**Who it is for**
- Firms that rent out crop-spraying drones. Pilots change daily, units travel in pickups, and handling is rough.
- Product: an agricultural spraying hexacopter with a 10 L tank. 1,000 a year.

**Flight**
- Certified for 24.9 kg at take-off, including 10 L of liquid.
- Hover with a full tank: 2,900 W for 0.23 h.
- Twice its weight in thrust for gusts, for some seconds.
- Power: two of the renter's packs, 44.4 V together. Each is 22.2 V, 16 Ah, 25 C, 1.9 kg, 96 x 196 x 66 mm, with a QS10 plug. Changed without tools.
- Holds its height over the crop, warns of obstacles ahead, and gives the pilot a forward view, also at dusk.

**Spraying**
- At least 4 L/min at 3 bar, through standard 110 degree flat-fan tips.
- Treated strip at least 4 m wide from 2 m up.
- Filler opening at least 85 mm. The level can be read from outside.

**Size**
- In flight: at most 2.2 m over the turning blades.
- In transport: at most 1.1 x 1.0 m, and 0.75 m high. One person gets it ready in 5 minutes without tools.

**Hard use**
- Lands full at twice its weight when level, or at its own weight on one side.
- 60 mm of clearance over stubble.
- A 50 N push at a rotor, with the aircraft half packed, breaks nothing.
- Pesticide, sun, dust, 0 to 45 °C, and a daily hose-down.
- The depot replaces damaged parts with hand tools.

**Maker**
- A drone builder with an assembly hall and electronics bench. Its suppliers cover machining, printing, sheet metal, welding, casting, forging, plastics and rubber moulding, composites, foam, textiles and circuit boards.

---

The brief fixes the weight first. 24.9 kg is 244 N, or 40.7 N per rotor in hover. Twice that is 81 N. I design the structure for 115 N per rotor, which I expect from the propeller at 6,400 rpm.

**Rotors against endurance and width**

Two packs in series hold 710 Wh. A 584 mm propeller has 0.268 m² of disc, so 40.7 N takes 324 W ideally, and six take 1.94 kW. At 67% from battery to air, which is optimistic, that is 2.9 kW and 0.245 h. A 508 mm propeller would need 584/508 as much, 3.3 kW, and stay up only 0.21 h. A 711 mm one, with the same 90 mm between discs, would spread to 2.31 m. So I take 584 mm on a 674 mm radius: 1.93 m over the discs.

At 115 N the ideal power is 1.54 kW. With a figure of merit of 0.72 the shaft needs 2.1 kW, or 3.2 N m at 6,400 rpm. That is the drive's short-time peak; 2.6 N m is its full-throttle rating, also not for continuous use. A direct outrunner at 180 rpm/V would idle at 7,990 rpm, so the voltage suffices without gears. Its shaft runs in two 6800 bearings 20.5 mm apart. After 10 s the flight controller holds the total to 200 A, which the battery plugs carry continuously.

**Getting 1.9 m into a pickup**

Fixed arms leave 1.42 m over the motors, so they must fold. Folded upwards, the nozzle rods, which reach 307 mm below the arm, would stick out to 663 mm from the centre: 1.33 m across. Folded downwards they would run into the tank. Sideways, about an upright pivot, the rods stay upright. At 115 degrees the motors lie 422 mm from the centre, and the whole is about 0.91 x 0.87 m with the blades laid back along the arms.

The price is an order of folding: each motor ends beside the next arm's hinge, so that arm must be swung aside first.

The joint carries 115 N x 318 mm = 36.6 N m. A cross pin is simpler, but 0.1 mm of play over 30 mm is 1 mm at the rotor, and vibration makes it grow. I use a union nut. A half-round threaded tongue stands on the inner half, the outer half lies against it, and a sleeve with a 40 x 4 trapezoidal thread draws them together on a cone. It can take up 1.8 mm of tolerance and wear. Seven turns free it, and an O-ring keeps it from walking along the tube.

An unlocked arm hangs on one web between knuckle and half shell. 50 N at the rotor, 324 mm from the pivot, gives 16 N m. A web 8 mm thick and 29.7 mm wide with a 3.6 mm core has a modulus of 288 mm³, and so 56 MPa. The rounds raise that to an estimated 94 MPa, where moist PA6-GF30 breaks at about 105 when cool and 90 at 45 °C. In the heat it would break. So the web is 10 mm thick, with 472 mm³: 94 x 288 / 472 = 57 MPa. It grows toward the body, clear of the sleeve. On that estimate it holds a sideways push in the heat too, with a third to spare. This is still the weakest spot that I know of in the aircraft.

The arms are bought carbon tube, cut and drilled. The inner one is a hexagon, 34 across flats with a 1 mm wall, which can't turn in its sockets. At the body's outer bolt it sees at most 115 N x 514 mm = 59 N m on 822 mm³: 72 MPa. The outer one, 30 x 1.2 round, sees 49 MPa. Sleeve nuts span the hexagon at each bolt, so tightening doesn't crush it.

**A body that can be hosed down**

Two plates with spacers would hold six arms, but leave the electronics open to spray. I mould one tray in PA6-GF30, 370 mm across, with 2 mm floor and 2.1 mm wall. Each socket holds its arm alternately from below and above, so the mould's two halves form it without slides. That leaves a channel under each arm, which a lid on foam shuts. Full thrust squeezes the top of the body with about 1.3 kN per arm; two closed rings of ribs carry it, with a brace in each bay.

The canopy is moulded in ASA. The body's wall stands in its groove and squeezes 4 mm of foam to 2.5. Leads pass grommets, and an umbrella valve drains the well.

**Liquid, battery and legs**

Above the body every spill would run over the electronics' cover. So the tank hangs between the legs, its neck mostly ahead of the body, and the packs lie on top of it. They are lifted 9 mm over a stop and slid out to the rear once two straps are open. The liquid's centre lies about 65 mm forward. That is 6.4 N m, or 2.7 N more from each front rotor and as much less from each rear one.

The tank needs four deep pockets for the legs, a neck, a sump and a recess for the pump. Rotational moulding in HDPE gives all this in one hollow piece with a 2.2 mm wall. It holds 11 L to the brim.

Level marks on the tail alone would end at 7 L. So more of them run down one side wall, ahead of the legs, from 9 to 2 L. The mark for 1 L is on the slope below, where one must stoop to read it. Their heights come from the tank's sections: 5 L stands 53 mm under the top, 2 L 97 mm and 1 L 123 mm.

The pump gives 5 L/min. Four 110-03 tips pass about 1.18 L/min each at 3 bar, together 4.7. They hang under the two side rotors and the two front ones, 1.35 m from first to last.

Legs are 20 x 1 carbon tube at 21 degrees. Either landing case averages 122 N a leg. The liquid shifts the centre of mass 10 x 65 / 24.9 = 26 mm forward, so a front leg takes about 146 N, 160 mm outboard of its socket's mouth: 23.4 N m on 270 mm³, or 87 MPa. Foam sleeves, 44 mm across, take the first blow.

**Processes at this volume**

Six arms make 12,000 hinge halves, 6,000 sleeves and 6,000 lids a year, so these are moulded nylon with draft; threads, bores and reamed holes are cut afterwards. Motor bases and clamps are die-cast in A380, since they grip the tube and carry the rotor's thrust into it. Shafts, posts and bells are turned. Brackets, tray and covers are laser-cut 5052 sheet. Flat foam and rubber seals are die-cut. Frameless motors, controllers, pump, radars, radio, nozzles and packs are bought.

**Cables through a fold**

Motor cables run inside the arms. The pivot is 35 mm off the cable, so 115 degrees takes at most 35 x 2.0 = 70 mm. A heat-set coil in the outer tube holds about 79 and draws the slack back. Spray hoses run outside and bow out under the pivot.

**Assembly and service**

Inserts, board and nose go into the body first, then legs and skids, then each finished arm with its drive. The equipped tank comes up between the legs. Rods and hoses, deck, canopy, propellers and packs follow. Six like arms keep spares few, but blades come in two hands. Each tube is stocked with its hinge half bonded on, as one spare. Changing a whole arm means taking off the packs, the canopy, the deck and one lid, because its plug sits in the central well. On the four spray arms the hose comes off too.

**Check against the brief**

- 24.9 kg with 10 L: missed. The pieces weigh 15.0 kg, and cables and hoses add an estimated 0.75. At 24.9 kg it carries about 9.1 L.
- Hover, 2,900 W for 0.23 h: 0.245 h by calculation at 24.9 kg, with almost no reserve and at an optimistic 67%, so not shown; to be tested. If it falls short, the propellers must grow, for which 2.2 m leaves room up to 670 mm.
- Twice the weight in thrust: 6 x 115 N is 2.8 times, for 10 s; to be tested.
- The renter's packs, changed without tools: met. Side by side they take 192 of the tray's 195 mm, with 196 mm between its foam stops, and straps and plugs open by hand.
- Height, obstacles and view: one radar looks down and one forward, with a camera between two lamps; to be tested.
- 4 L/min at 3 bar: 4.7 by the tips' rating; to be tested with the hoses.
- 4 m strip: to be tested.
- Filler, at least 85 mm: met, a 102 mm mouth with 99 mm clear at the strainer's top.
- Level: met, marked from 1 to 10 L.
- 2.2 m in flight: met, 1.93 m.
- Transport size, at most 1.1 x 1.0 x 0.75 m: met, 0.91 x 0.87 x 0.65 m.
- Ready in 5 minutes: no tools, but 42 turns of the sleeves; to be tested.
- Rough rides in a pickup: not shown. Rubber washers hold each folded arm with only 1.6 N m, so a strap round the arms must be worked out.
- Landing: to be tested; the sums cover steady loads in the leg tubes only. Sockets and inserts must still be worked out.
- 60 mm clearance: met, 75 mm under the outlet elbow, and 66 mm with the foam squeezed down to the skids' clamps.
- 50 N push: to be tested on moist parts. Sideways against a stop, the estimate is 57 MPa, where they break at about 90 at 45 °C. A push up or down twists the web, for which a sum is needed first.
- Pesticide, sun, dust, heat and hose-down: to be tested, as is the canopy's warp, on which its seal depends.
- Hand-tool repair: missed for the battery leads. They are soldered to the distribution board, and their sockets don't pass the floor's 11 mm holes, so the board needs bolted terminals. Bolted assemblies change with hand tools, and hinge halves, which are bonded to their tubes, change with them as one spare.

Without a common fuse a short could start a fire, so a 250 A fuse on the distribution board joins the packs. Full thrust takes up to 312 A, a quarter over its rating, which such a fuse bears for minutes. With an estimated 20 milliohms in packs and leads a short draws 2,200 A, nearly nine times the rating, and should open it within about a second; to be tested. A short between the two leads of one pack bypasses it, and is left to the pack's own protection. The brief names none, so this stays open: the renter must confirm it, or each pack needs a fuse at its plug.

The battery plugs are the only isolator. That saves mass, but hands reach them under the rotors. So the flight controller keeps the drives locked until the pilot arms them by radio. This is only a signal: the motor controllers are live as soon as both packs are plugged in. The hazard remains until a switch worked from clear of the rotors, which isn't in the model yet, opens the link between the packs. The flight controller also lands the aircraft by itself when the charge runs low.

**Next**

Three things hold up the release.

1. 0.85 kg, and what the changes named above add, must come off body, tank and castings, with their strength worked out again. The model that follows still lacks this change. Until then, fill to 9 L.
2. The hover test must give the charge at which the aircraft lands by itself.
3. The other changes, sums and tests named above must be done.

design.py (build123d, millimetres) builds the pieces and their assembly, and ends with product, the parts list, where each made piece names the folder of its shop programs. Its other words: bodies: what moves as one, the first standing still; joins: how the copies of a body hold; joints: a tree, each at 0 in the pose drawn; stops: copies that meet at the end of a range; cables: drawn only; order: each copy with the way it comes from, and how far; show: about six seconds of the product at work; carries: the load of its use; yearly: how many are made in a year; spec: the ratings, loads, sizes and flows of such a product; drives: what moves each axis; tools: tool points with their payload; balances: it walks, flies, swims or balances. Part 1 of 4:

FILE: design.py
"""Six-rotor crop sprayer: 10 L tank, folding arms, 24.9 kg at take-off. The nose points to -y."""
import collections
import functools
import math

from build123d import *


CUT, KEEP = Mode.SUBTRACT, Mode.INTERSECT
DRAFT, CAST_DRAFT = 0.6, 2
SHUT_OFF = 3  # the least lean at which a mould's halves meet; the gaps in the arms' sockets leave room for it
SLOPE = math.tan(math.radians(DRAFT))
# A trapezoidal thread: its core, its ridge, and the floor and radial play of the nut's groove. Heights on it are given at the angle where it starts
Thread = collections.namedtuple("Thread", "d pitch height crest groove play angle")
THREAD_START = 18

# Layout. Places along an arm are radii from the centre; heights on body, arms and drives count from the arms' axis.
ARM_Z, ROTOR_R = 529, 674
ARM_ANGLES = range(0, 360, 60)
SPRAY_ARMS = (0, 3, 4, 5)

# Centre body
BODY_R, BODY_HALF, BODY_WALL, FLOOR = 185, 33, 2.1, 2
BODY_ROUND = 1  # in its inside corners
FACE_Y = lambda x: (BODY_R - x / 2) / math.cos(math.radians(30))  # the face of a front or rear arm
BODY_QUARTER = [(58, FACE_Y(58)), (124, FACE_Y(124)), (145, 68), (BODY_R, 32)]
WELL_R, WELL_WALL, RIB_TOP = 58, 2.9, 21
RING_RIBS, RING_ROOT = (96, 119), 3  # two closed rings run over the arms' inner hoods, and bear the 1.3 kN with which full thrust squeezes the body's top
BRACE_ROOT, BRACE_TOP = 2.3, 12  # a brace in each bay keeps the rings from buckling
TROUGHS, HOODS, SILL = [(56, 90.4), (123.6, 149)], [(92, 122), (150.6, 176.9)], (178.4, 181)  # each socket holds its arm from below and above in turn
SOCKET_AF, SOCKET_WALL, KNEE = 34.2, 2.2, 9
SOCKET_HALF = SOCKET_AF / math.sqrt(3)
ARM_BOLTS, BARREL_D, BARREL_HOLE, BARREL_TAP = (77, 160), 6, 6.1, 14  # a sleeve nut at each end of the socket holds the tube without crushing it
CHANNEL_HALF, CHANNEL_FROM = SOCKET_HALF + 0.6, 60.1  # the mould leaves a channel under each arm, which a lid shuts
RING_KNEE = CHANNEL_HALF + 0.8  # the rings bend over each arm's cheeks, where the ejectors push
LID_SCREWS, LID_BOSS_D, LID_WALL, LID_RIM, LID_PLAY = [(67, 0), (143, 0)], 8, 1.2, 9, 0.3  # into bosses under the troughs
LID_LAND, LID_CORNER, LID_GASKET_HUG = 3.2, 3, 0.1  # the lid's flange and its gasket overlap the floor all round
LID_GASKET_T, LID_GASKET_SET = 3, 2  # foam, free and squeezed
CANOPY_SCREW_R, POST_TOP = 172, 40
STANDOFFS = [(-66, -38), (66, -38), (-66, 38), (66, 38), (0, 122)]
STANDOFF_FOOT = -22
BOARD_Z, BOARD_T, BOARD_R = -25, 3, 54
BOARD_SCREWS = [(x, y) for x in (-41, 41) for y in (-24, 24)]
LEAD_HOLES, LEAD_D, LEAD_HOLE_D = [(x, y) for x in (-20, 20) for y in (-8, 8)], 8.5, 11  # 16 mm2
HARNESS_HOLE, HARNESS_LEADS = (0, 81.5), [(-3, -3, 4), (3.3, 3, 3), (3.3, -3, 3), (-3, 3, 3)]  # a hole for each lead in the grommet
RADAR_LEAD_HOLE, DRAIN = (28, -132), (0, 34)
MOTOR_SOCKET_R, SOCKET_PITCH, SOCKET_PIN_D, LEAD_PAD_BORE = 41, 7.2, 4.5, 6.3  # XT60
MODULE_OUTLET, PUMP_SUPPLY, THROTTLE_HEADER, SENSE_HEADER = (-16, -21), (16, 21), (0, -48), (-7, 46)  # sockets on the board
FUSE_STUDS = [(0, -25.5), (0, 25.5)]  # the fuse between them joins the packs

# Canopy
RIM_Z, BODY_RIM = 34.4, 38  # the body's wall ends in a tongue, which stands in a groove of the canopy
GASKET_T, GASKET_SET, GROOVE_PLAY, LIP_T = 4, 2.5, 1, 1.3  # foam in the groove's floor, free and squeezed; play on each side of the tongue
SKIRT_Z, SKIRT_TOP, SKIRT_BEVEL = 35, 41.3, 58  # the groove's outer lip overlaps the body, and so stands 2.5 proud of it
CANOPY_WALL, CANOPY_LEAN, WING_Z = 1.5, 8, 55
SPINE_HALF, SPINE_Z, SPINE_DROP, SPINE_FALL, SPINE_ROUND = 60, 109, 54, 0.9, 8
SHOULDER_Z, SHOULDER_DROP, SHOULDER_FALL, ROOF_HALF = 99.5, 46, 0.27, 176
SHOULDER_SIDE = [(133, -196), (148, -36), (148, 46), (112, 80), (88, 197)]  # front and rear, the canopy's rim ends it
LEAN_SLOPE, SHOULDER_BLEND = math.tan(math.radians(CANOPY_LEAN)), 20
CANOPY_ROUND = 0.75  # in its inside corners
GATE_DIMPLE_D, GATE_DIMPLE = 14, 0.8  # the sprue stands in a dimple under the puck, and is drilled away with the hole for the puck's lead
SCREW_WELL, SCREW_SLIDE = 6.1, 1.2  # holes and wells are longer toward the middle, by what the two mouldings' shrinkage may differ
PUCK_D, PUCK_H, PUCK_Z = 72, 13, 110
PUCK_SCREWS, PUCK_LEAD, PUCK_LEAD_D = [(-20, 0), (20, 0)], (0, 15), 8
PUCK_SEAL_R, PUCK_CORD, PUCK_GROOVE = 27, 2, 1.6  # an O-ring round the screws and the lead's hole

# Deck
DECK_Z, DECK_T, PAD_T = 33, 2, 3
DECK_SIDE, DECK_WINDOWS = [(44, -72), (98, -44), (98, 44), (34, 128)], [(-48, 66), (48, 66)]
DECK_SLOTS, UNIT_X, RECEIVER_Y = [(0, -56), (0, 56)], 66, 92

# Radars. One looks forward from under the body, 114 below the blades; the other looks down from the tank's tail
RADAR_Y, RADAR_SCREW_X, RADAR_FOOT, RADAR_Z, SHEET_T = -82, 13, 22, 31, 1.5

# Nose
NOSE_Z, NOSE_W, NOSE_H, NOSE_DEPTH, NOSE_WALL = 12, 136, 46, 32, 2
NOSE_STEP_ROUND, FACE_CHAMFER = 0.5, 0.4  # in its shallow steps; the face's chamfer clears it
LAMP_X, LAMP_D, LENS_D, FACE_Z = 49, 24, 21, 28.5
LAMP_SCREW_X, LAMP_BOARD_Z, LAMP_PLUG_X = 25, 12, -15
NOSE_SCREWS, NOSE_HOLE, NOSE_LEADS = [(-16, 14), (16, 14)], 12, [(0, 2.2, 3), (0, -2.2, 3)]  # the nose is screwed on from inside, where a driver passes over the ribs
NOSE_RECESS, NOSE_PORT = 1.2, 10  # the screws squeeze the grommet's flange from 1.5 against the body, round its hole for the leads
TAIL_Z, PLATE_SCREW_X, STROBE_Z = -12, 30, 16

# Arms
ARM_AF, ARM_WALL, ARM_CORNER, ARM_FROM, ARM_TO = 34, 1, 2, 61.5, 345
BOOT_D, BOOT_L, BOOT_SQUEEZE = 46, 11, 1
HINGE_R, HINGE_BOLTS, HINGE_NUT_L = 356, (301, 322), 40  # each screw is tightened on the end of a sleeve nut, which spans tube and socket and is bonded with them
GLUE_PORT_D = 3  # between the screws; the socket's adhesive is injected here
PIVOT = (-4, 35)  # from the flange's face
BUSH_D, BUSH_L, BUSH_PLAY = 6, 33, 0.1  # the pivot bolt clamps the bush between the cheeks, and the knuckle turns on it
DRAG_T, DRAG_SET = 2, 1.65  # rubber washers on the knuckle, free and squeezed: 260 N on each holds a folded arm with 1.6 N m
FOLD, HEEL = 115, 66  # folded, the motors lie within 910 x 840
LUG_R, LUG_HALF, KNUCKLE_R, KNUCKLE_HALF = 11, 22, 7.5, BUSH_L / 2 - DRAG_SET
WEB_BACK, WEB_FRONT, WEB_FOOT = -7.8, 2.2, 10  # the web from knuckle to half shell alone carries an unlocked arm, and a hand's push against its stops
WEB_ROOT, WEB_ROUND = 2, 0.8  # its round onto the shell passes under the sleeve's mouth, and those behind it clear the clevis
WEB_CORES, WEB_CORE_D, WEB_CORE_Z = [(-3, 17.5), (-3, 25.5)], 3.6, KNUCKLE_HALF + 1  # tapered pins core the web's middle, under the cheeks
FLANGE_AF, FLANGE_T, HINGE_SOCKET_L, RIB_SLOT = 50, 14, 74, 2.4
BULKHEAD_T, BULKHEAD_HOLE = 2, 20  # shuts the inner arm; a plug passes its hole, and a grommet then seals and anchors the cable
LOCK_THREAD, LOCK_FROM, LOCK_RELIEF = Thread(36.6, 4, 1.7, 0.9, 1, 0.1, 60), 16, 5  # 40 x 4 on the tongue; its slanted flanks wedge it in the sleeve
LOCK_GAP, LOCK_TURNS = 4, 7  # from the flange to the tight sleeve, which is take-up as far as the web; turns until the tongue is free
TONGUE_L, OUTER_HINGE_L, SHELL_D, SEAT_CONE = 30, 54, 36.7, 2
SHELL_EDGE, TONGUE_PLAY = 0.4, 0.5  # at the flange; from there the edges of shell and tongue lean as the mould's halves do
SLEEVE_D, SLEEVE_L = 46.5, 58
WIPER_Z, WIPER_CORD, WIPER_GROOVE = 54, 2, (1.6, 2.7)  # an O-ring in the sleeve drags on the tube, so that it can't walk off
TUBE_D, TUBE_WALL, TUBE_FROM, TUBE_TO = 30, 1.2, 357, 636
TUBE_PIN_X, TUBE_PIN_D, TUBE_PIN_L, TUBE_PIN_HOLE = 42, 3, 4, 2.98  # two pins under the sleeve clock the tube in the outer hinge

# Drives
MOTOR_D, BASE_TOP, BASE_BOTTOM, BASE_WALL, SPLIT = 70, 7.5, -9, 2, 0.5
SADDLE_R, SADDLE_FROM, SADDLE_TO, SADDLE_BLEND = 17, -80, -36, 9
CLAMP_XS, CLAMP_Y, CLAMP_BOSS_D, CLAMP_SEAT = (-68, -42), 18.3, 8, -9
CLAMP_SCREWS = [(x, y) for x in CLAMP_XS for y in (-CLAMP_Y, CLAMP_Y)]
LEDGE_FROM, LEDGE_HALF, LEDGE_BOTTOM, HAUNCH_TOP = -78, 23, -5, 13  # the screws stand in a flange along each half, which a haunch leads into the shell
CLAMP_RIBS, CLAMP_RIB_T, LUG_D, LUG_END = (-74, -62, -51), 2.4, 10.4, -20  # the inner screws lie deep in two lugs
PEGS, PEG_D = [(-69, 0), (-51, 0)], 4  # cast under the saddle's two recesses, they stand in the tube and set the rotor upright
COVER_D, COVER_T, COVER_PCD, COVER_ANGLES, HOLDER_SCREW_Y = 69.5, 2, 60, (0, 120, 240), 5.5  # every cover has two blind nuts, so that it is tight with or without a drop rod
COVER_GASKET_T, COVER_GASKET_SET, COVER_WINDOW, COVER_WINDOW_CORNER = 1, 0.8, (25.3, 28.8), 8  # free and squeezed; the window's flats at and between the screws
POST_PCD, POST_ANGLES, PILOT_D, POST_FLANGE_D = 31, (60, 180, 300), 24, 38  # the flange is bedded in sealant
PHASE_R, PHASE_ANGLES, PHASE_D, BULLET_D = 24.5, (34, 60, 86), 5, 3.5  # the winding ends in three bullet pins, onto which the controller is pushed
CONTROLLER_D, CONTROLLER_H, DRIVE_SOCKET_X, DRIVE_SOCKET_Z, DRIVE_PLUG_L = 50, 8.5, -17.5, -1.5, 11
CABLE_WAY, WAY_FACE = 9, -31  # half the width of the notch by which the cable enters the pot, and its inner face
CABLE_SEAL_END, CABLE_COLLAR_D, CABLE_TIE_X, CABLE_GRIP = -45, 10, -41.5, 0.6  # a split seal fills the notch and traps the plug, and a tie draws its collar tight on the cable
STATOR_D, STATOR_BORE, STATOR_Z, STATOR_H, SLOTS, POLES = 62, 26, 14, 15, 24, 28
SHAFT_D, BEARING_D, BEARING_W, BEARING_Z = 10, 19, 5, (4.5, 25)  # 6800
SHIM_D, SHIM_T = 12, 0.5  # the clip bears on the lower inner ring through a shim, and so runs clear of the outer ring
PRELOAD_H = 1  # under the upper bearing a wave spring of 2 free height gives 25 N
BELL_FROM, BELL_RIM, BELL_TOP, RING_BORE = 9, 33.5, 37.5, 67
SHAFT_SEAT_D, SHAFT_HEAD_D, SHAFT_HEAD_H = 12, 15, 2
HUB_D, HUB_L, HUB_W, HUB_TOP, HUB_BLOCK_TOP, HUB_WAIST = 32, 78, 20, 45.5, 55.5, 15
HUB_PCD, HUB_ANGLES, HUB_PLATE_T, HUB_BORE, HUB_PILOT = 25, (25, 155, 205, 335), 3, 10, 2.5
PROP_D, PROP_PITCH = 584, 224
BLADE_PIVOT, BLADE_SWING, ROOT_R = 20, 95, 9.5
BLADE_BUSH_D, BLADE_BUSH_SEAT = 6, 2  # each bush is fitted in both hub and plate, and its screw only clamps
ROOT_T, WASHER_T = 7.6, 0.8  # leaves 0.8 under the hub plate for a wave washer of 1.6 free height
BLADE_Z = HUB_TOP + WASHER_T + ROOT_T / 2
helix_angle = lambda r: math.degrees(math.atan(PROP_PITCH / (2 * math.pi * r)))
# radius, leading edge, trailing edge, pitch angle, thickness
BLADE_ROWS = [(34, -9, 9, 0, 7), (48, -11.5, 12, 9, 7), (63, -15, 20, 18, 6.5), (78, -17, 29, 22, 6),
              *((r, lead, trail, helix_angle(r), thick) for r, lead, trail, thick in (
                  (94, -18, 33, 5.5), (115, -18, 31, 5), (140, -18, 28, 4.6), (165, -17.5, 24, 4.2), (190, -17, 20, 3.8), (215, -16, 16, 3.4), (240, -15, 12, 3), (265, -14, 7, 2.5), (PROP_D / 2, -13, 2, 2)))]

# Drop rods and nozzles
HOLDER_D, HOLDER_L, HOLDER_FLOOR, HOLDER_RIB = 28, 36, 3, 15.2
ROD_D, ROD_BORE, ROD_TOP, ROD_END, ROD_THREAD, ROD_PITCH, ROD_TAP = 20, 14.4, -17.5, -219, 16, 1.5, 19.5
SPIGOT_L, SEAL_T, SEAL_SET = 17, 1.5, 1.25  # flat seals under nozzle body and outlet elbow, free and squeezed
ROD_BOLT_Z, INLET_Z, INLET_RISE = -32, -64, 10
ROD_WEB, PORT_D, PORT_FACE, FITTING_END = (-53, -56), 13, 14, 6  # a moulded web shuts the wet bore off from the bolt
VALVE_Z, VALVE_ANGLE, NOZZLE_CAP_Z, NOZZLE_CAP_H, TIP_Z = -234, -120, -262, 23, -307
TIP_KEY = 11  # a hexagon keys each tip in its body, with the fan across the line of flight

# Landing gear. A leg's own z runs up the leg from the skid's axis, its x outward.
SKID_X, SKID_L, FOAM_D, FOAM_BORE, FOAM_L = 290, 522, 44, 19, 158
LEG_YS, LEG_LEAN, LEG_D, LEG_WALL = (-84, 60), 21, 20, 1
SKID_Y = sum(LEG_YS) / 2
LEG_RUN = (ARM_Z - BODY_HALF - FOAM_D / 2) / math.cos(math.radians(LEG_LEAN))
LEG_TOP_X = SKID_X - LEG_RUN * math.sin(math.radians(LEG_LEAN))
LEG_SOCKET_L, LEG_SEAT, LEG_FLANGE_T, LEG_BOLT_Z, EAR_X, EAR_ZS, EAR_HALF = 62, -12, 4, -40, 16, (-27, -53), 7
LEG_SCREWS = [(x, y) for x in (-14, 14) for y in (-19, 19)]
LEG_FROM, LEG_TO = LEG_D / 2, LEG_RUN + LEG_SEAT
TEE_R, TEE_UP, TEE_HALF, TEE_BOSS_H, TEE_BOLT_Z, TEE_GAP = 13, 62, 26, 5.5, 51, 0.3
BOLT_SEAT = 15  # from a tube's axis to the head or nut of its cross bolt
TEE_SCREWS, TEE_BOLTS = [(-17.5, 17.5), (17.5, 17.5)], [(0, 0), (0, TEE_BOLT_Z)]
TANK_CLAMP_Z, TANK_CLAMP_Y, TANK_CLAMP_L, SADDLE_H, CAP_SEAT = 317, 15, 28, 24, 10
SADDLE_ROUND = 1.3  # in its pocket
TANK_EAR_PITCH = 17  # of the two screws in each clamp's flat rear ear; the clamp is a loose half, with a third screw in front

# Tank. Its own origin lies on its top face. It holds 11 L to the brim
TANK_Z, TANK_WALL, TANK_ROUND, TANK_DEPTH = 351, 2.2, 11, 176
TANK_SIDE = [(44, -232), (110, -196), (183, -112), (183, 62), (135, 134), (90, 146)]
TANK_TAIL = TANK_SIDE[-1][1]
# three points of each sloping face: chin, cheek, flank, shoulder
TANK_FACETS = [((0, -135, -176), (0, -300, -36), (50, -135, -176)), ((69, -135, -176), (109, -194, -117), (170, -127, -92)),
               ((69, -90, -176), (183, -90, -87), (69, 0, -176)), ((183, 0, -68), (130, 0, 0), (183, 50, -68))]
BELLY_LINE = [(-78, -176), (-58, -76), (TANK_TAIL, -61)]  # behind the sump the belly rises steeply, and then roofs the pump
LEVEL_MARKS = (-7.5, -17, -26, -35)  # 10, 9, 8 and 7 L, moulded on the tail; 10 L also just wets the strainer's floor
# 9 to 2 L on a side wall ahead of the legs, and 1 L on the slope under it: where each mark starts, and its way
SIDE_MARKS = [*(((118.9, -185.2, z), (73, 84, 0)) for z in (*LEVEL_MARKS[1:], -44, -53, -62, -75, -97)), ((107.5, -181.8, -122.7), (0.479, 1, 0))]
NECK_Y, NECK_TILT, NECK_D, NECK_H, SNOUT_R, SNOUT_BLEND = -230, 8, 126, 39.7, 80, 16
SUMP_Y, SUMP_D, SUMP_END, SUMP_HOLE, MOUTH_D = -105, 52, -225, 24, 102
# Moulded on neck and sump and cut in the caps. The play takes up 1% of shrinkage
NECK_THREAD, SUMP_THREAD = Thread(NECK_D, 6, 3, 1.5, 2, 1, 30), Thread(SUMP_D, 4, 2.5, 1, 1.3, 0.5, 30)
NECK_THREAD_Z, SUMP_THREAD_Z, THREAD_TURNS = 23, 5.5, 2  # the sump's counts from its end
POCKET_W, BOSS_D, BOSS_H, PILOT_PIN = 55, 16, 9, (7, 3)  # each saddle hangs on the pilots of two of its bosses
CAP_D, CAP_FROM, CAP_TOP, CAP_T, LID_T, CAP_RIBS, SPOKE_W = 138, 19, 47, 2.5, 2, 20, 7
CAP_GASKET = (114, 132, 4)  # foam, tucked into the relief of the cap's thread, and squeezed to 2.8 by 90 N or 2.5 N m
TETHER_T, TETHER_W, TETHER_Z, TETHER_FOLD, TETHER_BORE = 1.5, 22, 17, 72, 128
OUTLET_D, OUTLET_H, OUTLET_FLOOR = 62.5, 21, 3
SUMP_RING, FILTER_RIM_T = (34, 4), 3.2  # the cap is tightened onto the filter's rim, which sets the O-ring's squeeze
OUTLET_Z = SUMP_END - FILTER_RIM_T - OUTLET_FLOOR
TRAY_Y, TRAY_HALF, TRAY_LIP, PACK_PAD_T, PAD_CORNER, PAD_HOLE = -18, 97.5, 12, 5, 5, 12
TRAY_END, STOP_H, STOP_HALF, STOP_PAD, STOP_PAD_CORNER = 101, 15, 80, (150, 11), 3  # a padded lip at each end stops the packs, which are lifted over the rear one
TRAY_SCREWS = [(x, y) for x in (-84, 84) for y in (-74, 74)]  # beside the legs' pockets, where the tank's top is stiff
PACK_W, PACK_L, PACK_H, PACK_R, STRAP_W, STRAP_YS = 96, 196, 66, 10, 25, (-47, 47)
PLUG_W, PLUG_T, PLUG_POLE = 32, 15, 8  # QS10; their width lies along the aircraft, and plus is at the shell's square end
PUMP_AT, METER_AT, LEVEL_AT, TAIL_RADAR_AT = (0, -106), (0, -166), (-24, -28), (-48, -30)  # on the faces of belly and tail
PUMP_AXIS_Z, MOUNT_T, MOUNT_D = 29, 3, 8  # the pump stands on four rubber mounts
PUMP_SCREWS = [(x, y) for x in (-22, 22) for y in (-31, 31)]
PUMP_INLET, PUMP_OUTLET, METER_PORT = (46, 36, 40), (73, 0, 18), (27, 3, 15)
METER_SCREWS = [(-16, -12), (16, -12)]

# Hoses and cables
HOSE_D, FEED_D, TIE_W = 8, 7, 3.6
INNER_TIE, OUTER_TIE, HARNESS_TIE = (276, 31), (540, 29), (410, 19)  # along the tube, and from its axis to what it holds
HOSE_BOW = [((390, 36, -47), (-1, 0, 0)), ((325, 20, -40), (-1, -0.6, 0.27))]  # a hose's place and way before and behind the pivot, slack for the fold
COIL_R, COIL_PITCH, COIL_EASE = 10.2, 67, 24  # in the outer arm each motor cable is a heat-set helix, which holds 79 for the 56 that the fold takes
FEED_Y = 8  # in the inner arm it runs clear beside the sleeve nuts


def sin(degrees):
    return math.sin(math.radians(degrees))


def cos(degrees):
    return math.cos(math.radians(degrees))


def polar(r, degrees, centre=(0, 0)):
    return centre[0] + r * cos(degrees), centre[1] + r * sin(degrees)


def mirrored(side):
    """A whole outline from its right side, given front to rear."""
    return [*side, *((-x, y) for x, y in reversed(side))]


def quartered(quarter):
    return mirrored([*((x, -y) for x, y in quarter), *reversed(quarter)])


def outline(points, plane=Plane.XY, grow=0.0, corner=0.0):
    area = sum(a[0] * b[1] - a[1] * b[0] for a, b in zip(points, [*points[1:], points[0]]))
    with BuildSketch(plane) as sketch:
        Polygon(*(points if area > 0 else points[::-1]), align=None)
        if grow:
            offset(amount=grow, kind=Kind.INTERSECTION)
        if corner:
            fillet(sketch.vertices(), corner)
    return sketch.sketch


def rect(x0, x1, y0, y1):
    return [(x0, y0), (x1, y0), (x1, y1), (x0, y1)]


def hexagon(af):
    return [polar(af / math.sqrt(3), a) for a in range(0, 360, 60)]


def level(z):
    return Plane.XY.offset(z)


def across(x):
    """A sketch plane across X; its own x and y are the piece's y and z."""
    return Plane.YZ.offset(x)


def tapered(plan, plane, height, mode=Mode.ADD, draft=DRAFT):
    """Stands a drafted extrusion of the plan on that plane."""
    with BuildPart() as prism:
        extrude(plan, amount=height, taper=draft)
    add(prism.part.moved(plane.location), mode=mode)


def downward(z):
    return Plane((0, 0, z), x_dir=(1, 0, 0), z_dir=(0, 0, -1))


def drafted(points, z0, z1, mode=Mode.ADD, draft=DRAFT, corner=0.0):
    """A prism that has these corners at z0 and narrows toward z1."""
    up = 1 if z1 > z0 else -1
    tapered(outline([(x, y * up) for x, y in points], corner=corner), level(z0) if up > 0 else downward(z0), abs(z1 - z0), mode, draft)


def drafted_x(points, x0, x1, mode=Mode.ADD, corner=0.0, draft=DRAFT):
    """The same along X, with corners (y, z)."""
    way = 1 if x1 > x0 else -1
    tapered(outline([(y, z * way) for y, z in points], corner=corner), Plane((x0, 0, 0), x_dir=(0, 1, 0), z_dir=(way, 0, 0)), abs(x1 - x0), mode, draft)


def drafted_y(points, half, draft=DRAFT, corner=0.0):
    """The same to both sides of y = 0, with corners (x, z)."""
    for way in (1, -1):
        tapered(outline([(x, -z * way) for x, z in points], corner=corner), Plane((0, 0, 0), x_dir=(1, 0, 0), z_dir=(0, way, 0)), half, draft=draft)


def turned(profile, mode=Mode.ADD):
    """Revolves (radius, z) about Z."""
    revolve(outline(profile, Plane.XZ), Axis.Z, mode=mode)


def turned_x(profile, mode=Mode.ADD):
    """Revolves (x, radius) about X."""
    revolve(outline(profile), Axis.X, mode=mode)


def rounds(d, z0, z1, places=((0, 0),), mode=Mode.ADD, draft=0.0):
    """Pins, bosses or holes along Z that have this diameter at z0 and narrow toward z1."""
    height, far = abs(z1 - z0), d / 2 - abs(z1 - z0) * math.tan(math.radians(draft))
    with Locations(*((x, y, (z0 + z1) / 2) for x, y in places)):
        if draft:
            Cone(*((d / 2, far) if z1 > z0 else (far, d / 2)), height, mode=mode)
        else:
            Cylinder(d / 2, height, mode=mode)


def rod(d, start, way, length, mode=Mode.ADD, draft=0.0):
    """The same in any direction."""
    with Locations(Plane(start, z_dir=way)):
        rounds(d, 0, length, mode=mode, draft=draft)


def block(x0, x1, y0, y1, z0, z1, mode=Mode.ADD, corner=0.0):
    extrude(outline(rect(x0, x1, y0, y1), level(z0), corner=corner), amount=z1 - z0, mode=mode)


def stadium(length, width, plane=Plane.XY, rotation=0):
    with BuildSketch(plane) as sketch:
        SlotOverall(length, width, rotation=rotation)
    return sketch.sketch


def creases(part):
    """Each edge between two faces, with their normals."""
    sides = collections.defaultdict(list)
    for face in part.faces():
        for edge in face.edges():
            sides[edge].append(face.normal_at(edge @ 0.5))
    return [(edge, *normals) for edge, normals in sides.items() if len(normals) == 2]


def inside_corners(part, of_pocket=False):
    """Those of a piece, or those that a pocket will leave in one."""
    return ShapeList(edge for edge, a, b in creases(part) if a.get_angle(b) > 45 and (a.cross(b).dot(edge % 0.5) > 0) == of_pocket)


def eaves(part):
    """The edges at which a steep wall meets the top."""
    return [edge for edge, a, b in creases(part) if min(abs(a.Z), abs(b.Z)) < 0.2 and max(a.Z, b.Z) > 0.4]


def valve_seat(at, z, mode=CUT):
    """Holes for the stem of an umbrella valve, and for what flows under its rim, in a wall that starts at z."""
    rounds(3, z, z + LID_T, [at], mode)
    rounds(1.6, z, z + LID_T, [polar(3.4, a, at) for a in (30, 150, 270)], mode)


def helical(thread, flat, narrow, wide, z, turns):
    """A right-hand helix from z, whose section widens by the thread's angle from a flat at one radius to the other radius."""
    foot = flat / 2 + abs(wide - narrow) * math.tan(math.radians(thread.angle / 2))
    with BuildPart() as turn:
        with BuildLine():
            Helix(thread.pitch, thread.pitch * turns, narrow)
        sweep(outline([(wide, -foot), (narrow, -flat / 2), (narrow, flat / 2), (wide, foot)], Plane.XZ), is_frenet=True)
    return turn.part.rotate(Axis.Z, THREAD_START).translate((0, 0, z))


def ridge(thread, z, turns):
    return helical(thread, thread.crest, thread.d / 2 + thread.height, thread.d / 2 - 0.8, z, turns)


def flank_play(thread):
    """A nut that is tightened is lifted by so much, until the flanks bear."""
    return (thread.groove - thread.crest) / 2 + thread.play * math.tan(math.radians(thread.angle / 2)) - 0.03


def cut_thread(thread, z, mouth, relief):
    """A nut's groove, which passes z, from outside the mouth into the relief."""
    bore = thread.d / 2 + thread.play
    low, high = sorted((mouth + math.copysign(3, mouth - sum(relief) / 2), sum(relief) / 2))
    groove = helical(thread, thread.groove, bore + thread.height, bore - 0.5, low, (high - low) / thread.pitch)
    add(groove.rotate(Axis.Z, 360 * (low - z) / thread.pitch), mode=CUT)
    rounds(2 * (bore + thread.height) + 0.2, *relief, mode=CUT)


def thread_run_out(thread, z, way):
    """A 45 degree chamfer from a relief's shoulder at z toward the mouth, so that the last turn ends blunt."""
    bore, depth = thread.d / 2 + thread.play, thread.height + 0.1
    rounds(2 * (bore + depth), z, z + way * (depth + 0.5), mode=CUT, draft=45)


def all_arms(shape):
    return [shape.rotate(Axis.Z, a) for a in ARM_ANGLES]


BODY_OUTLINE = quartered(BODY_QUARTER)
NOSE_Y = lambda z: BODY_QUARTER[0][1] - (BODY_HALF - z) * SLOPE  # the nose and tail walls lean with the draft
CANOPY_SCREWS = [polar(CANOPY_SCREW_R, a) for a in ARM_ANGLES]
LEG_INSERTS = [(side * LEG_TOP_X + x, leg + y) for side in (1, -1) for leg in LEG_YS for x, y in LEG_SCREWS]
RADAR_SCREWS = [(-RADAR_SCREW_X, 0), (RADAR_SCREW_X, 0)]
RADAR_INSERTS = [(x, RADAR_Y - RADAR_FOOT) for x, _ in RADAR_SCREWS]
FLOOR_INSERTS = LEG_INSERTS + RADAR_INSERTS
CHANNEL_PLAN, LID_FLANGE = rect(CHANNEL_FROM, SILL[0] + 0.3, -CHANNEL_HALF, CHANNEL_HALF), -BODY_HALF - LID_GASKET_SET
LID_BOSS_Z, LID_RIBS = LID_FLANGE + 2.5, [x + side * (LID_BOSS_D / 2 + 1.5) for x, _ in LID_SCREWS for side in (-1, 1)][1:]
# at, along, diameter: nose screws and cable, identity plate, strobe
WALL_HOLES = [*(((x, -NOSE_Y(NOSE_Z + up), NOSE_Z + up), (0, 1, 0), d) for (x, up), d in zip((*NOSE_SCREWS, (0, 0)), (3.4, 3.4, NOSE_PORT))),
              *(((x, NOSE_Y(TAIL_Z), TAIL_Z), (0, -1, 0), 3.4) for x in (-PLATE_SCREW_X, PLATE_SCREW_X)), ((0, NOSE_Y(STROBE_Z), STROBE_Z), (0, -1, 0), 8.5)]


# ---------------------------------------------------------------- centre body, canopy, deck and nose

def socket_walls():
    """One arm's socket before it is hollowed: a plinth, a cheek on each side as far as the outer ring, and two hoods."""
    wide, foot = CHANNEL_HALF + SOCKET_WALL, 1 - BODY_HALF
    with BuildPart() as hoods:
        for start, end in HOODS:
            drafted(rect(start, end, -30, 30), 0, 25)
        extrude(outline(hexagon(SOCKET_AF + 2 * SOCKET_WALL), across(0)), amount=BODY_R, mode=KEEP)
    with BuildPart() as room:
        drafted(rect(WELL_R, BODY_R, -CHANNEL_HALF, CHANNEL_HALF), RIB_TOP, 0)
        block(RING_RIBS[1], BODY_R, -30, 30, 0, RIB_TOP)
        add(hoods.part, mode=CUT)
    with BuildPart() as walls:
        drafted(rect(WELL_R + 1.5, BODY_R - 1.5, -wide, wide), foot, RIB_TOP)
        add(room.part, mode=CUT)
    return walls.part


def socket_room():
    """The arm's hexagon, and the channel that is open below between and under the troughs, from which the lid's bosses hang."""
    under = SOCKET_AF / 2 + SOCKET_WALL
    knee = (2 * under - KNEE) / math.sqrt(3)
    with BuildPart() as troughs:
        for start, end in TROUGHS:
            drafted(rect(start, end, -30, 30), 0, -25)
        extrude(outline(mirrored([(under / math.sqrt(3), -under), (knee, -KNEE), (25, -KNEE), (25, 1)]), across(0)), amount=BODY_R, mode=KEEP)
    with BuildPart() as channel:
        drafted(rect(CHANNEL_FROM, BODY_R + 5, -CHANNEL_HALF, CHANNEL_HALF), -BODY_HALF - 1, 0)
        drafted(rect(*SILL, -30, 30), 0, -BODY_HALF - 2, CUT)  # the wall stands back under each arm, so that the mould needs no slides
        add(troughs.part, mode=CUT)
        rounds(LID_BOSS_D + 0.4, 1 - under, LID_BOSS_Z, LID_SCREWS, CUT, 1)
        fillet(inside_corners(channel.part, of_pocket=True).filter_by_position(Axis.Z, -BODY_HALF, -1).filter_by_position(Axis.X, 0, BODY_R), BODY_ROUND)
        rounds(4, LID_BOSS_Z, LID_BOSS_Z + 6, LID_SCREWS)
        rounds(3.9, LID_BOSS_Z + 6, -under, LID_SCREWS, draft=DRAFT)
    with BuildSketch(across(WELL_R)) as section:
        add(outline(hexagon(SOCKET_AF)))
        fillet([v for v in section.vertices() if abs(v.Y) > 1], ARM_CORNER - 0.5)
    with BuildPart() as room:
        extrude(section.sketch, amount=BODY_R)
        drafted(rect(ARM_FROM - 0.6, BODY_R + 5, -30, 30), 20, -20, KEEP)
        fillet(room.faces().sort_by(Axis.X)[0].edges(), BODY_ROUND)
        add(channel.part)
        extrude(outline(mirrored([(9, -9), (14, 0), (14.5, 30)]), across(WELL_R - 2)), amount=WELL_WALL + 4)  # cable notch in the well
        rounds(4.3, -25, 25, [(r, 0) for r in ARM_BOLTS])
        rounds(4, POST_TOP, POST_TOP - 6, [(CANOPY_SCREW_R, 0)])
        rounds(3.8, POST_TOP - 6, under, [(CANOPY_SCREW_R, 0)], draft=DRAFT)
    return room.part


def make_channel_lid():
    """A stiff tray whose rim is its pilot in the channel; ribs lead the screws' pull to it. Its two pads stop on the body's bosses, and so set the gasket's squeeze."""
    with BuildPart() as lid:
        tapered(outline(CHANNEL_PLAN, grow=LID_LAND, corner=LID_CORNER), downward(0), LID_WALL, draft=3)
        tapered(outline(CHANNEL_PLAN, grow=-LID_PLAY, corner=1.5), level(0), LID_RIM, draft=2)
        tapered(outline(CHANNEL_PLAN, grow=-LID_PLAY - LID_WALL, corner=1), downward(LID_RIM), LID_RIM, CUT, 1)
        for x in LID_RIBS:
            drafted(rect(x - LID_WALL / 2, x + LID_WALL / 2, 1.2 - CHANNEL_HALF, CHANNEL_HALF - 1.2), 0, LID_RIM - 1, draft=1)
        rounds(LID_BOSS_D - 1, 0, LID_BOSS_Z - LID_FLANGE, LID_SCREWS, draft=2)
        fillet(inside_corners(lid.part), LID_WALL / 2)
        rounds(3.4, -LID_WALL, LID_RIM, LID_SCREWS, CUT)
    return lid.part


def make_channel_gasket():
    with BuildPart() as gasket:
        extrude(outline(CHANNEL_PLAN, grow=LID_LAND, corner=LID_CORNER), amount=LID_GASKET_T)
        extrude(outline(CHANNEL_PLAN, grow=-LID_GASKET_HUG, corner=1), amount=LID_GASKET_T, mode=CUT)
    return gasket.part


def ring_rib(r):
    """A bridge over each arm's hood, and straight struts from arm to arm."""
    corners, height = [polar(side * RING_KNEE, a + 90, polar(r, a)) for a in ARM_ANGLES for side in (-1, 1)], RIB_TOP + BODY_HALF - 1
    with BuildPart() as ring:
        tapered(outline(corners, grow=RING_ROOT / 2), level(1 - BODY_HALF), height)
        tapered(outline(corners, grow=height * SLOPE - RING_ROOT / 2), downward(RIB_TOP), height, CUT)
    return ring.part


def braces():
    """One in each bay between the rings; those of the side bays run on to the wall, over the legs."""
    inner, outer = (r * cos(30) + RING_KNEE * sin(30) for r in RING_RIBS)
    with BuildPart() as webs:
        for a in ARM_ANGLES:
            with Locations(Rot(0, 0, a + 30)):
                drafted(rect(inner, outer if a % 180 == 60 else BODY_R, -BRACE_ROOT / 2, BRACE_ROOT / 2), 1 - BODY_HALF, BRACE_TOP)
        extrude(outline(BODY_OUTLINE, level(-BODY_HALF), grow=-1.6), amount=2 * BODY_HALF, mode=KEEP)
    return webs.solids()


def bosses(d, foot, top, places, draft=1):
    """Bosses that are rounded into the face on which they stand; the round runs out just under it."""
    foot -= 0.05
    with BuildPart() as boss:
        rounds(d + 2 * BODY_ROUND, foot - 1, foot)
        rounds(d - 2 * math.tan(math.radians(draft)), foot, top, draft=draft)
        fillet(inside_corners(boss.part), BODY_ROUND)
    return [boss.part.translate(place) for place in places]


@functools.cache
def make_centre_body(drilled=True):
    floor, tongue_lean = FLOOR - BODY_HALF, 1.5
    with BuildPart() as well:
        drafted([polar((WELL_R + WELL_WALL) / cos(30), a + 30) for a in ARM_ANGLES], 1 - BODY_HALF, RIB_TOP)
        drafted([polar((WELL_R + 0.6) / cos(30), a + 30) for a in ARM_ANGLES], RIB_TOP, -BODY_HALF, CUT)
    with BuildPart() as tongue:
        drafted(BODY_OUTLINE, BODY_HALF, BODY_RIM, draft=tongue_lean, corner=3)
        tapered(outline(BODY_OUTLINE, grow=-BODY_WALL, corner=2), level(BODY_HALF), BODY_RIM - BODY_HALF, CUT, -tongue_lean)
    with BuildPart() as post:
        add(bosses(9, SOCKET_AF / 2 + SOCKET_WALL, POST_TOP, [(CANOPY_SCREW_R, 0)], DRAFT))
        drafted(rect(*HOODS[1], -30, 30), 0, POST_TOP, KEEP)
    with BuildPart() as holes:
        rounds(5, -BODY_HALF, 9.5 - BODY_HALF, FLOOR_INSERTS)
        rounds(4, STANDOFF_FOOT, STANDOFF_FOOT - 8, STANDOFFS)
        rounds(4, BOARD_Z, BOARD_Z - 6.3, BOARD_SCREWS)
        rounds(LEAD_HOLE_D, -BODY_HALF, floor, LEAD_HOLES)
        rounds(18, -BODY_HALF, floor, [HARNESS_HOLE])
        rounds(6, -BODY_HALF, floor, [RADAR_LEAD_HOLE])
        valve_seat(DRAIN, -BODY_HALF, Mode.ADD)
        for at, along, d in WALL_HOLES if drilled else ():
            rod(d, Vector(at) - Vector(along), along, BODY_WALL + 3)
    with BuildPart() as body:
        drafted(BODY_OUTLINE, BODY_HALF, -BODY_HALF, corner=3)
        tapered(outline(BODY_OUTLINE, grow=-BODY_WALL, corner=2), downward(BODY_HALF), BODY_HALF - floor, CUT)
        add([well.part, *braces(), *map(ring_rib, RING_RIBS), *all_arms(socket_walls())])
        fillet([edge for edge in inside_corners(body.part) if abs(edge.center().Z) > 0.1], BODY_ROUND)  # the sockets cut away those level with the arms' axis
        add([tongue.part, *all_arms(post.part), *bosses(10, floor, floor + 9.5, FLOOR_INSERTS), *bosses(9, floor, STANDOFF_FOOT, STANDOFFS), *bosses(8, floor, BOARD_Z, BOARD_SCREWS)])
        add([*all_arms(socket_room()), *holes.solids()], mode=CUT)
    return body.part


def roof(top, drop, fall, inset):
    """All that lies under an arch along the body, which is level over the spine and falls away to both sides."""
    radius = (ROOF_HALF ** 2 + drop ** 2) / (2 * drop)
    with BuildPart() as under:
        with BuildSketch() as section:
            add(outline(mirrored([(200, 20), (200, radius - fall * (200 - SPINE_HALF)), (SPINE_HALF, radius)]), grow=-inset))
            if top == SPINE_Z:
                fillet(section.vertices().group_by(Axis.Y)[-1], SPINE_ROUND - inset)
        revolve(axis=Axis.X, revolution_arc=180)
    return under.part.translate((0, 0, top - radius))


@functools.cache
def roofs(inset):
    with BuildPart() as top:
        add([roof(SPINE_Z, SPINE_DROP, SPINE_FALL, inset), roof(SHOULDER_Z, SHOULDER_DROP, SHOULDER_FALL, inset)])
    return top.part


def shoulders(inset):
    with BuildSketch() as plan:
        add(outline(mirrored(SHOULDER_SIDE), grow=LEAN_SLOPE - inset / cos(CANOPY_LEAN)))
        fillet(plan.vertices().group_by(Axis.Y)[1], SHOULDER_BLEND)
    with BuildPart() as walls:
        tapered(plan.sketch, level(RIM_Z - 1), SPINE_Z + 2 - RIM_Z, draft=CANOPY_LEAN)
    return walls.part


def canopy_skin():
    """The canopy as a solid."""
    with BuildPart() as skin:
        block(-200, 200, -200, 200, RIM_Z, WING_Z)
        add(shoulders(0))
        fillet(inside_corners(skin.part).filter_by_position(Axis.Z, RIM_Z + 1, WING_Z + 1), CANOPY_ROUND)
        tapered(outline(BODY_OUTLINE), level(RIM_Z), SPINE_Z, KEEP, CANOPY_LEAN)
        add(roofs(0), mode=KEEP)
    return skin.part


GROOVE_OUT, GROOVE_IN, GROOVE_FLOOR = GROOVE_PLAY, -BODY_WALL - GROOVE_PLAY, BODY_RIM + GASKET_SET  # from the body's outline


def canopy_room(inset, rounded=True):
    """What the core fills: the room under shoulders and wings, as far out as the groove's inner lip."""
    lip = outline(BODY_OUTLINE, grow=GROOVE_IN - LIP_T + CANOPY_WALL - inset)
    with BuildPart() as wings:
        tapered(lip, level(RIM_Z - 1), WING_Z - inset - RIM_Z + 1)
        if rounded:
            fillet(eaves(wings.part), CANOPY_ROUND)
        block(-200, 200, -80, 200, 0, WING_Z, KEEP)
        block(-90, 90, -200, 200, 0, WING_Z, CUT)
        add(roofs(inset), mode=KEEP)
    with BuildPart() as room:
        add(shoulders(inset))
        tapered(outline(BODY_OUTLINE, grow=LEAN_SLOPE - inset / cos(CANOPY_LEAN)), level(RIM_Z - 1), SPINE_Z, KEEP, CANOPY_LEAN)
        tapered(lip, level(RIM_Z - 1), SPINE_Z, KEEP)
        add(roofs(inset), mode=KEEP)
        if rounded:
            fillet(eaves(room.part), CANOPY_ROUND)
        add(wings.solids())
    return room.part


def screw_slots(width, z, height, draft=0.0):
    """One round each of the canopy's screws, longer toward the middle, and widening upward."""
    with BuildPart() as slot:
        tapered(stadium(width + SCREW_SLIDE, width), Plane((CANOPY_SCREW_R, 0, z)), height, draft=-draft)
    return all_arms(slot.part)

@functools.cache
def make_canopy(drilled=True):
    with BuildPart() as skirt:
        proud = GROOVE_OUT + LIP_T + 0.2
        tapered(outline(BODY_OUTLINE, grow=proud), level(SKIRT_Z), SKIRT_TOP - SKIRT_Z, draft=2)
        tapered(outline(BODY_OUTLINE, grow=proud - (SKIRT_TOP - SKIRT_Z) * math.tan(math.radians(2))), level(SKIRT_TOP), 3, draft=SKIRT_BEVEL)
    with BuildPart() as groove:
        tapered(outline(BODY_OUTLINE, grow=GROOVE_OUT + 0.1, corner=1.5), level(SKIRT_Z), GROOVE_FLOOR - SKIRT_Z, draft=1)
        tapered(outline(BODY_OUTLINE, grow=GROOVE_IN, corner=1.5), downward(GROOVE_FLOOR), GROOVE_FLOOR - SKIRT_Z, CUT, 1)
        fillet(eaves(groove.part), CANOPY_ROUND)
    with BuildPart() as wells:
        add(screw_slots(SCREW_WELL + 2 * CANOPY_WALL + 0.4, POST_TOP, 30, 1.5))
        add(roofs(CANOPY_WALL / 2), mode=KEEP)
        block(-200, 200, -20, 20, WING_Z - CANOPY_WALL / 2, SPINE_Z, CUT)  # the two at the sides end in the wings
    with BuildPart() as canopy:
        add([canopy_skin(), skirt.part])
        split(bisect_by=level(SKIRT_Z))
        fillet(inside_corners(canopy.part).filter_by_position(Axis.Z, SKIRT_TOP, SKIRT_TOP + 3), 2 * CANOPY_ROUND)
        rounds(PUCK_D - 6, PUCK_Z - 4, PUCK_Z, draft=10)
        add([canopy_room(CANOPY_WALL), groove.part], mode=CUT)
        rounds(PUCK_D - 11, PUCK_Z - 8, PUCK_Z - CANOPY_WALL, mode=CUT, draft=10)
        rounds(GATE_DIMPLE_D + 3, PUCK_Z - CANOPY_WALL, PUCK_Z - CANOPY_WALL - GATE_DIMPLE, [PUCK_LEAD], draft=60)
        rounds(GATE_DIMPLE_D, PUCK_Z, PUCK_Z - GATE_DIMPLE, [PUCK_LEAD], CUT, 60)
        fillet(inside_corners(canopy.part).filter_by_position(Axis.Z, SHOULDER_Z, PUCK_Z), CANOPY_ROUND)
        add(wells.part)
        fillet([edge for edge in inside_corners(canopy.part) if min(math.dist(tuple(edge.center())[:2], at) for at in CANOPY_SCREWS) < SCREW_WELL], CANOPY_ROUND)
        add([*screw_slots(SCREW_WELL, POST_TOP + 2, 28, 1), *screw_slots(3.4, POST_TOP, 2)], mode=CUT)
        rounds(3.4, PUCK_Z, PUCK_Z - 3, PUCK_SCREWS, CUT)
        if drilled:
            rounds(PUCK_LEAD_D, PUCK_Z, PUCK_Z - 3, [PUCK_LEAD], CUT)
    return canopy.part


def make_canopy_gasket():
    with BuildPart() as gasket:
        extrude(outline(BODY_OUTLINE, grow=GROOVE_OUT - 0.05), amount=GASKET_T)
        extrude(outline(BODY_OUTLINE, grow=GROOVE_IN + 0.05), amount=GASKET_T, mode=CUT)
    return gasket.part


def make_deck():
    with BuildPart() as deck:
        extrude(outline(mirrored(DECK_SIDE), corner=10), amount=DECK_T)
        rounds(26, 0, DECK_T, DECK_WINDOWS, CUT)
        for x, y in DECK_SLOTS:
            extrude(stadium(56, 18, Plane((x, y, 0))), amount=DECK_T, mode=CUT)
        rounds(3.4, 0, DECK_T, STANDOFFS, CUT)
    return deck.part


def make_controller_pad():
    with BuildPart() as pad:
        block(-25, 25, -33, 33, 0, PAD_T, corner=PAD_CORNER)
    return pad.part


BOARD_OUTLINE = [polar(BOARD_R / cos(30), a + 30) for a in ARM_ANGLES]


def make_distribution_board():
    with BuildPart() as board:
        extrude(outline(BOARD_OUTLINE), amount=BOARD_T)
        rounds(3.2, 0, BOARD_T, BOARD_SCREWS, CUT)
        rounds(LEAD_PAD_BORE, 0, BOARD_T, LEAD_HOLES, CUT)
        rounds(SOCKET_PIN_D, 0, BOARD_T, [polar(side * SOCKET_PITCH / 2, a + 90, polar(MOTOR_SOCKET_R, a)) for a in ARM_ANGLES for side in (1, -1)], CUT)
    return board.part


def make_main_fuse():
    """It is bolted onto two studs, which are soldered to the board."""
    with BuildPart() as fuse:
        block(-8, 8, -34, 34, 5, 7.5, corner=3)
        block(-8, 8, -16, 16, 4, 14, corner=2)
        rounds(13, 0, 5, FUSE_STUDS)
        rounds(8, 0, 16, FUSE_STUDS)
        rounds(13, 7.5, 13, FUSE_STUDS)
    return fuse.part


def angle_sheet(width, foot, rise, t, way):
    """Sheet bent to an L. The foot lies on z = 0 and runs along y that way from the upright, whose outside is at y = 0."""
    with BuildSketch(across(0)) as side:
        Polygon(*[(0, 0), (way * foot, 0), (way * foot, t), (way * t, t), (way * t, rise), (0, rise)][::way], align=None)
        fillet([v for v in side.vertices() if math.hypot(v.X, v.Y) < 0.01], 2 * t)
        fillet([v for v in side.vertices() if math.hypot(v.X - way * t, v.Y - t) < 0.01], t)
    extrude(side.sketch, amount=width / 2, both=True)


RADAR_BRACKET = (38, 30, 38)  # width, foot, rise


def make_radar_bracket():
    with BuildPart() as bracket:
        angle_sheet(*RADAR_BRACKET, SHEET_T, 1)
        for x in (-RADAR_SCREW_X, RADAR_SCREW_X):
            rounds(4.5, 0, SHEET_T, [(x, RADAR_FOOT)], CUT)
            rod(3.4, (x, 0, RADAR_Z), (0, 1, 0), SHEET_T, CUT)
    return bracket.part


def make_nose_housing():
    """Its z looks forward, its y up."""
    front, inner = downward(NOSE_DEPTH), 2 * NOSE_WALL
    with BuildPart() as housing:
        tapered(stadium(NOSE_W, NOSE_H), front, NOSE_DEPTH, draft=1)
        drafted(rect(-28, 28, NOSE_H / 2 - 2, NOSE_H / 2 + 1.5), NOSE_DEPTH, 3.5, draft=1)  # ends before the canopy's lip
        tapered(stadium(NOSE_W - inner - 1, NOSE_H - inner - 1), front, NOSE_DEPTH - NOSE_WALL, CUT, 1)
        tapered(stadium(NOSE_W - inner + 1, NOSE_H - inner + 1), front, NOSE_DEPTH - FACE_Z, CUT, 1)
        posts = [(-LAMP_SCREW_X, 0), (LAMP_SCREW_X, 0)]
        rounds(6.5, NOSE_WALL, LAMP_BOARD_Z, posts, draft=1)
        rounds(8, NOSE_WALL, 8, NOSE_SCREWS, draft=1)
        rounds(NOSE_HOLE + 8, NOSE_WALL, NOSE_WALL + NOSE_RECESS, draft=5)
        fillet(inside_corners(housing.part).filter_by_position(Axis.Z, 0, NOSE_WALL + 0.1), NOSE_WALL / 2)
        rounds(NOSE_HOLE + 4.5, 0, NOSE_RECESS, mode=CUT, draft=5)
        fillet(inside_corners(housing.part), NOSE_STEP_ROUND)
        rounds(2.4, LAMP_BOARD_Z, NOSE_WALL, posts, CUT, DRAFT)
        rounds(4, 0, 6.2, NOSE_SCREWS, CUT)
        rounds(NOSE_HOLE, 0, NOSE_WALL + NOSE_RECESS, mode=CUT)
    return housing.part


def make_nose_face():
    length, width = NOSE_W - 2 * NOSE_WALL + 0.7, NOSE_H - 2 * NOSE_WALL + 0.7
    with BuildPart() as face:
        extrude(stadium(length, width), amount=2, taper=1)
        chamfer(face.edges().group_by(Axis.Z)[0], FACE_CHAMFER)
        extrude(stadium(length - 5, width - 5, level(2)), amount=1.2, taper=10)
        tapered(stadium(length - 9, width - 9), downward(3.2), 1.2, CUT, 10)
        rounds(LAMP_D + 0.3, 0, 2, [(-LAMP_X, 0), (LAMP_X, 0)], CUT)
        rounds(LENS_D + 0.3, 0, 2, mode=CUT)
    return face.part


LAMP_BOARD = (126, 32, 1.6)


def make_lamp_board():
    with BuildPart() as board:
        extrude(stadium(*LAMP_BOARD[:2]), amount=LAMP_BOARD[2])
        rounds(3.2, 0, LAMP_BOARD[2], [(-LAMP_SCREW_X, 0), (LAMP_SCREW_X, 0)], CUT)
        rounds(8, 0, LAMP_BOARD[2], mode=CUT)
    return board.part


IDENTITY_PLATE = (72, 26, 0.5)


def make_identity_plate():
    length, width, t = IDENTITY_PLATE
    with BuildPart() as plate:
        block(-length / 2, length / 2, -width / 2, width / 2, 0, t, corner=3)
        rounds(3.4, 0, t, [(-PLATE_SCREW_X, 0), (PLATE_SCREW_X, 0)], CUT)
    return plate.part


# ---------------------------------------------------------------- arms and folding joints

def make_inner_arm():
    length = ARM_TO - ARM_FROM
    with BuildPart() as arm:
        extrude(outline(hexagon(ARM_AF), across(0), corner=ARM_CORNER), amount=length)
        chamfer([edge for end in arm.faces().filter_by(Axis.X) for edge in end.edges()], 0.5)
        extrude(outline(hexagon(ARM_AF - 2 * ARM_WALL), across(0), corner=ARM_CORNER - ARM_WALL), amount=length, mode=CUT)
        rounds(BARREL_HOLE, -ARM_AF, ARM_AF, [(r - ARM_FROM, 0) for r in ARM_BOLTS + HINGE_BOLTS], CUT)
    return arm.part


def make_arm_boot():
    r = BOOT_D / 2
    with BuildPart() as lip:  # reaches the sill, where the body's wall stands back under the arm
        rounds(BOOT_D, 0, SILL[1] - BODY_R + BOOT_SQUEEZE / 2, draft=2)
        drafted(rect(-CHANNEL_HALF, CHANNEL_HALF, -r, 0), 0, -5, KEEP, 2)
    with BuildPart() as boot:
        turned([(0, 0), (r + 1, 0), (r + 1, 2), (r - 1, 3), (r - 1.5, BOOT_L), (0, BOOT_L)])
        with PolarLocations(r - 1.6, 24):
            rounds(2.4, 1, BOOT_L - 1, draft=2)
        add(lip.part)
        extrude(outline(hexagon(ARM_AF - 1.8), corner=ARM_CORNER), amount=BOOT_L, both=True, mode=CUT)  # stretched by 5%
    return boot.part


HINGE_SEAT_Z = lambda x: 20.1 + (x + FLANGE_T) * SLOPE  # the socket's top flat
GLUE_PORT_X = sum(HINGE_BOLTS) / 2 - HINGE_R
SHELL_R = lambda x: SHELL_D / 2 - x * SLOPE
ARM_STOP, TUBE_START, TUBE_SEAT_D = ARM_TO - HINGE_R, TUBE_FROM - HINGE_R, TUBE_D + 0.1
LOCK_D, TONGUE_ROOT, TONGUE_GROOVE_X = LOCK_THREAD.d + 2 * LOCK_THREAD.height, 9, 12  # the groove runs out over the tongue's edge, where the tool still clears the lug
TONGUE_FLAT = LOCK_THREAD.pitch - LOCK_THREAD.crest - 2 * LOCK_THREAD.height * math.tan(math.radians(LOCK_THREAD.angle / 2))
OUTWARD, INWARD = (Location(Plane((0, 0, 0), x_dir=(0, way, 0), z_dir=(way, 0, 0))) for way in (1, -1))


def flange_pockets():
    """Slots from the flange's face that core it, one over most flats and corners of the socket, and a row behind the knuckle."""
    with BuildPart() as pockets:
        for half, inner, angles in ((7, 20.4, (0, 60, 120, 180)), (2.4, 20.6, (30, 90, 150))):
            with BuildSketch(mode=Mode.PRIVATE) as arc:
                Circle(inner + RIB_SLOT)
                Circle(inner, mode=CUT)
                Polygon(*rect(-half, half, 0, 30), align=None, mode=KEEP)
            for a in angles:
                tapered(arc.sketch, Plane((0, 0, 0), x_dir=(0, -cos(a), -sin(a)), z_dir=(-1, 0, 0)), FLANGE_T - 3)
        for side in (1, -1):
            drafted_x(rect(8.5, 15, side * 18.3, side * 20.2), 0, 2.5 - FLANGE_T)
            for z in (3, 9.1, 15.2):
                drafted_x(rect(24 - 0.58 * z, 31, side * z - RIB_SLOT / 2, side * z + RIB_SLOT / 2), 0, 2 - FLANGE_T)
    return pockets.part


def clevis_room():
    """The slot in which the knuckle turns; its slanted floor stops the heel."""
    (px, py), stop, back = PIVOT, HEEL + FOLD, WEB_BACK - 0.5
    mouth = BUSH_L / 2 + (10 - px) * SLOPE
    with BuildPart() as clevis:
        with BuildSketch():
            with Locations(PIVOT):
                Circle(KNUCKLE_R + 0.7)
            Polygon((back, 9), (10, 9), (10, 50), (-20, 50), polar(16, stop, PIVOT), polar(px - back, stop, PIVOT), (back, py - 3), align=None)
        extrude(amount=mouth + 1, both=True)
        drafted_x(rect(9, 60, -mouth, mouth), 10, -20, KEEP)
    return clevis.part


@functools.cache
def make_inner_hinge(machined=True):
    """The flange's face is at x = 0. The lock sleeve screws onto its half-round tongue."""
    (px, py), r, bore = PIVOT, LOCK_D / 2, TUBE_D / 2 + 0.1
    with BuildPart() as cheeks:
        drafted_x(rect(0, 60, -LUG_HALF, LUG_HALF), px, 10)
        drafted_x(rect(0, 60, -LUG_HALF, LUG_HALF), px, -20)
    with BuildPart() as lug:
        with BuildSketch():
            with Locations(PIVOT):
                Circle(LUG_R)
            Polygon((-FLANGE_T, 11), (0, 11), (0, 22), polar(LUG_R, -25, PIVOT), (px, py), (px - LUG_R, py), (px - LUG_R, 20), align=None)
        extrude(amount=LUG_HALF + 1, both=True)
        add(cheeks.part, mode=KEEP)
    with BuildPart() as tongue:
        stock = lambda x: r + 0.02 + (TONGUE_L - x) * SLOPE
        thread = [(TONGUE_L, r - 1.5), (TONGUE_L - 1.5, r), (TONGUE_ROOT, r), (TONGUE_ROOT, stock(TONGUE_ROOT))]
        turned_x([(0, bore), (TONGUE_L, bore + TONGUE_L * SLOPE), *(thread if machined else [(TONGUE_L, stock(TONGUE_L))]), (0, stock(0))])
        drafted_x(rect(-30, SHELL_EDGE - TONGUE_PLAY, -30, 30), 0, TONGUE_L, KEEP, draft=SHUT_OFF)
        if machined:
            add(OUTWARD * helical(LOCK_THREAD, TONGUE_FLAT, LOCK_THREAD.d / 2, r + 0.5, TONGUE_GROOVE_X, 5), mode=CUT)
    with BuildPart() as hinge:
        octagon = [polar(FLANGE_AF / 2 / cos(22.5), a + 22.5) for a in range(0, 360, 45)]
        drafted_x(octagon, px, 0)
        drafted_x(octagon, px, -FLANGE_T)
        drafted_x(hexagon(2 * HINGE_SEAT_Z(-FLANGE_T)), -FLANGE_T, -HINGE_SOCKET_L, corner=5)
        add(lug.part)
        drafted_x(hexagon(ARM_AF + 0.1 + 2 * (HINGE_SOCKET_L + ARM_STOP) * SLOPE), -HINGE_SOCKET_L, ARM_STOP, CUT, 2.5)
        rod(2 * bore, (0, 0, 0), (-1, 0, 0), -ARM_STOP - BULKHEAD_T, CUT, DRAFT)
        rod(BULKHEAD_HOLE, (0, 0, 0), (-1, 0, 0), -ARM_STOP, CUT)
        add(flange_pockets(), mode=CUT)
        add(clevis_room(), mode=CUT)
        add(tongue.part)
        if machined:
            rounds(4.1, -30, 30, [PIVOT], CUT)
            rounds(BARREL_HOLE, -30, 30, [(r - HINGE_R, 0) for r in HINGE_BOLTS], CUT)
            rounds(GLUE_PORT_D, 0, 30, [(GLUE_PORT_X, 0)], CUT)
    return hinge.part


TUBE_CORE_R = lambda x: TUBE_SEAT_D / 2 - 0.1 - (OUTER_HINGE_L - x) * SLOPE  # as moulded, before the seat is bored
BELL_MOUTH_R, PIVOT_CORE_D = 12.5, BUSH_D - 0.6


def tongue_room(far=30, behind=5):
    """What the half shell leaves free for the tongue."""
    with BuildPart() as room:
        drafted_x(rect(-far, SHELL_EDGE + behind * math.tan(math.radians(SHUT_OFF)), -far, far), -behind, TONGUE_L, draft=SHUT_OFF)
    return room.part
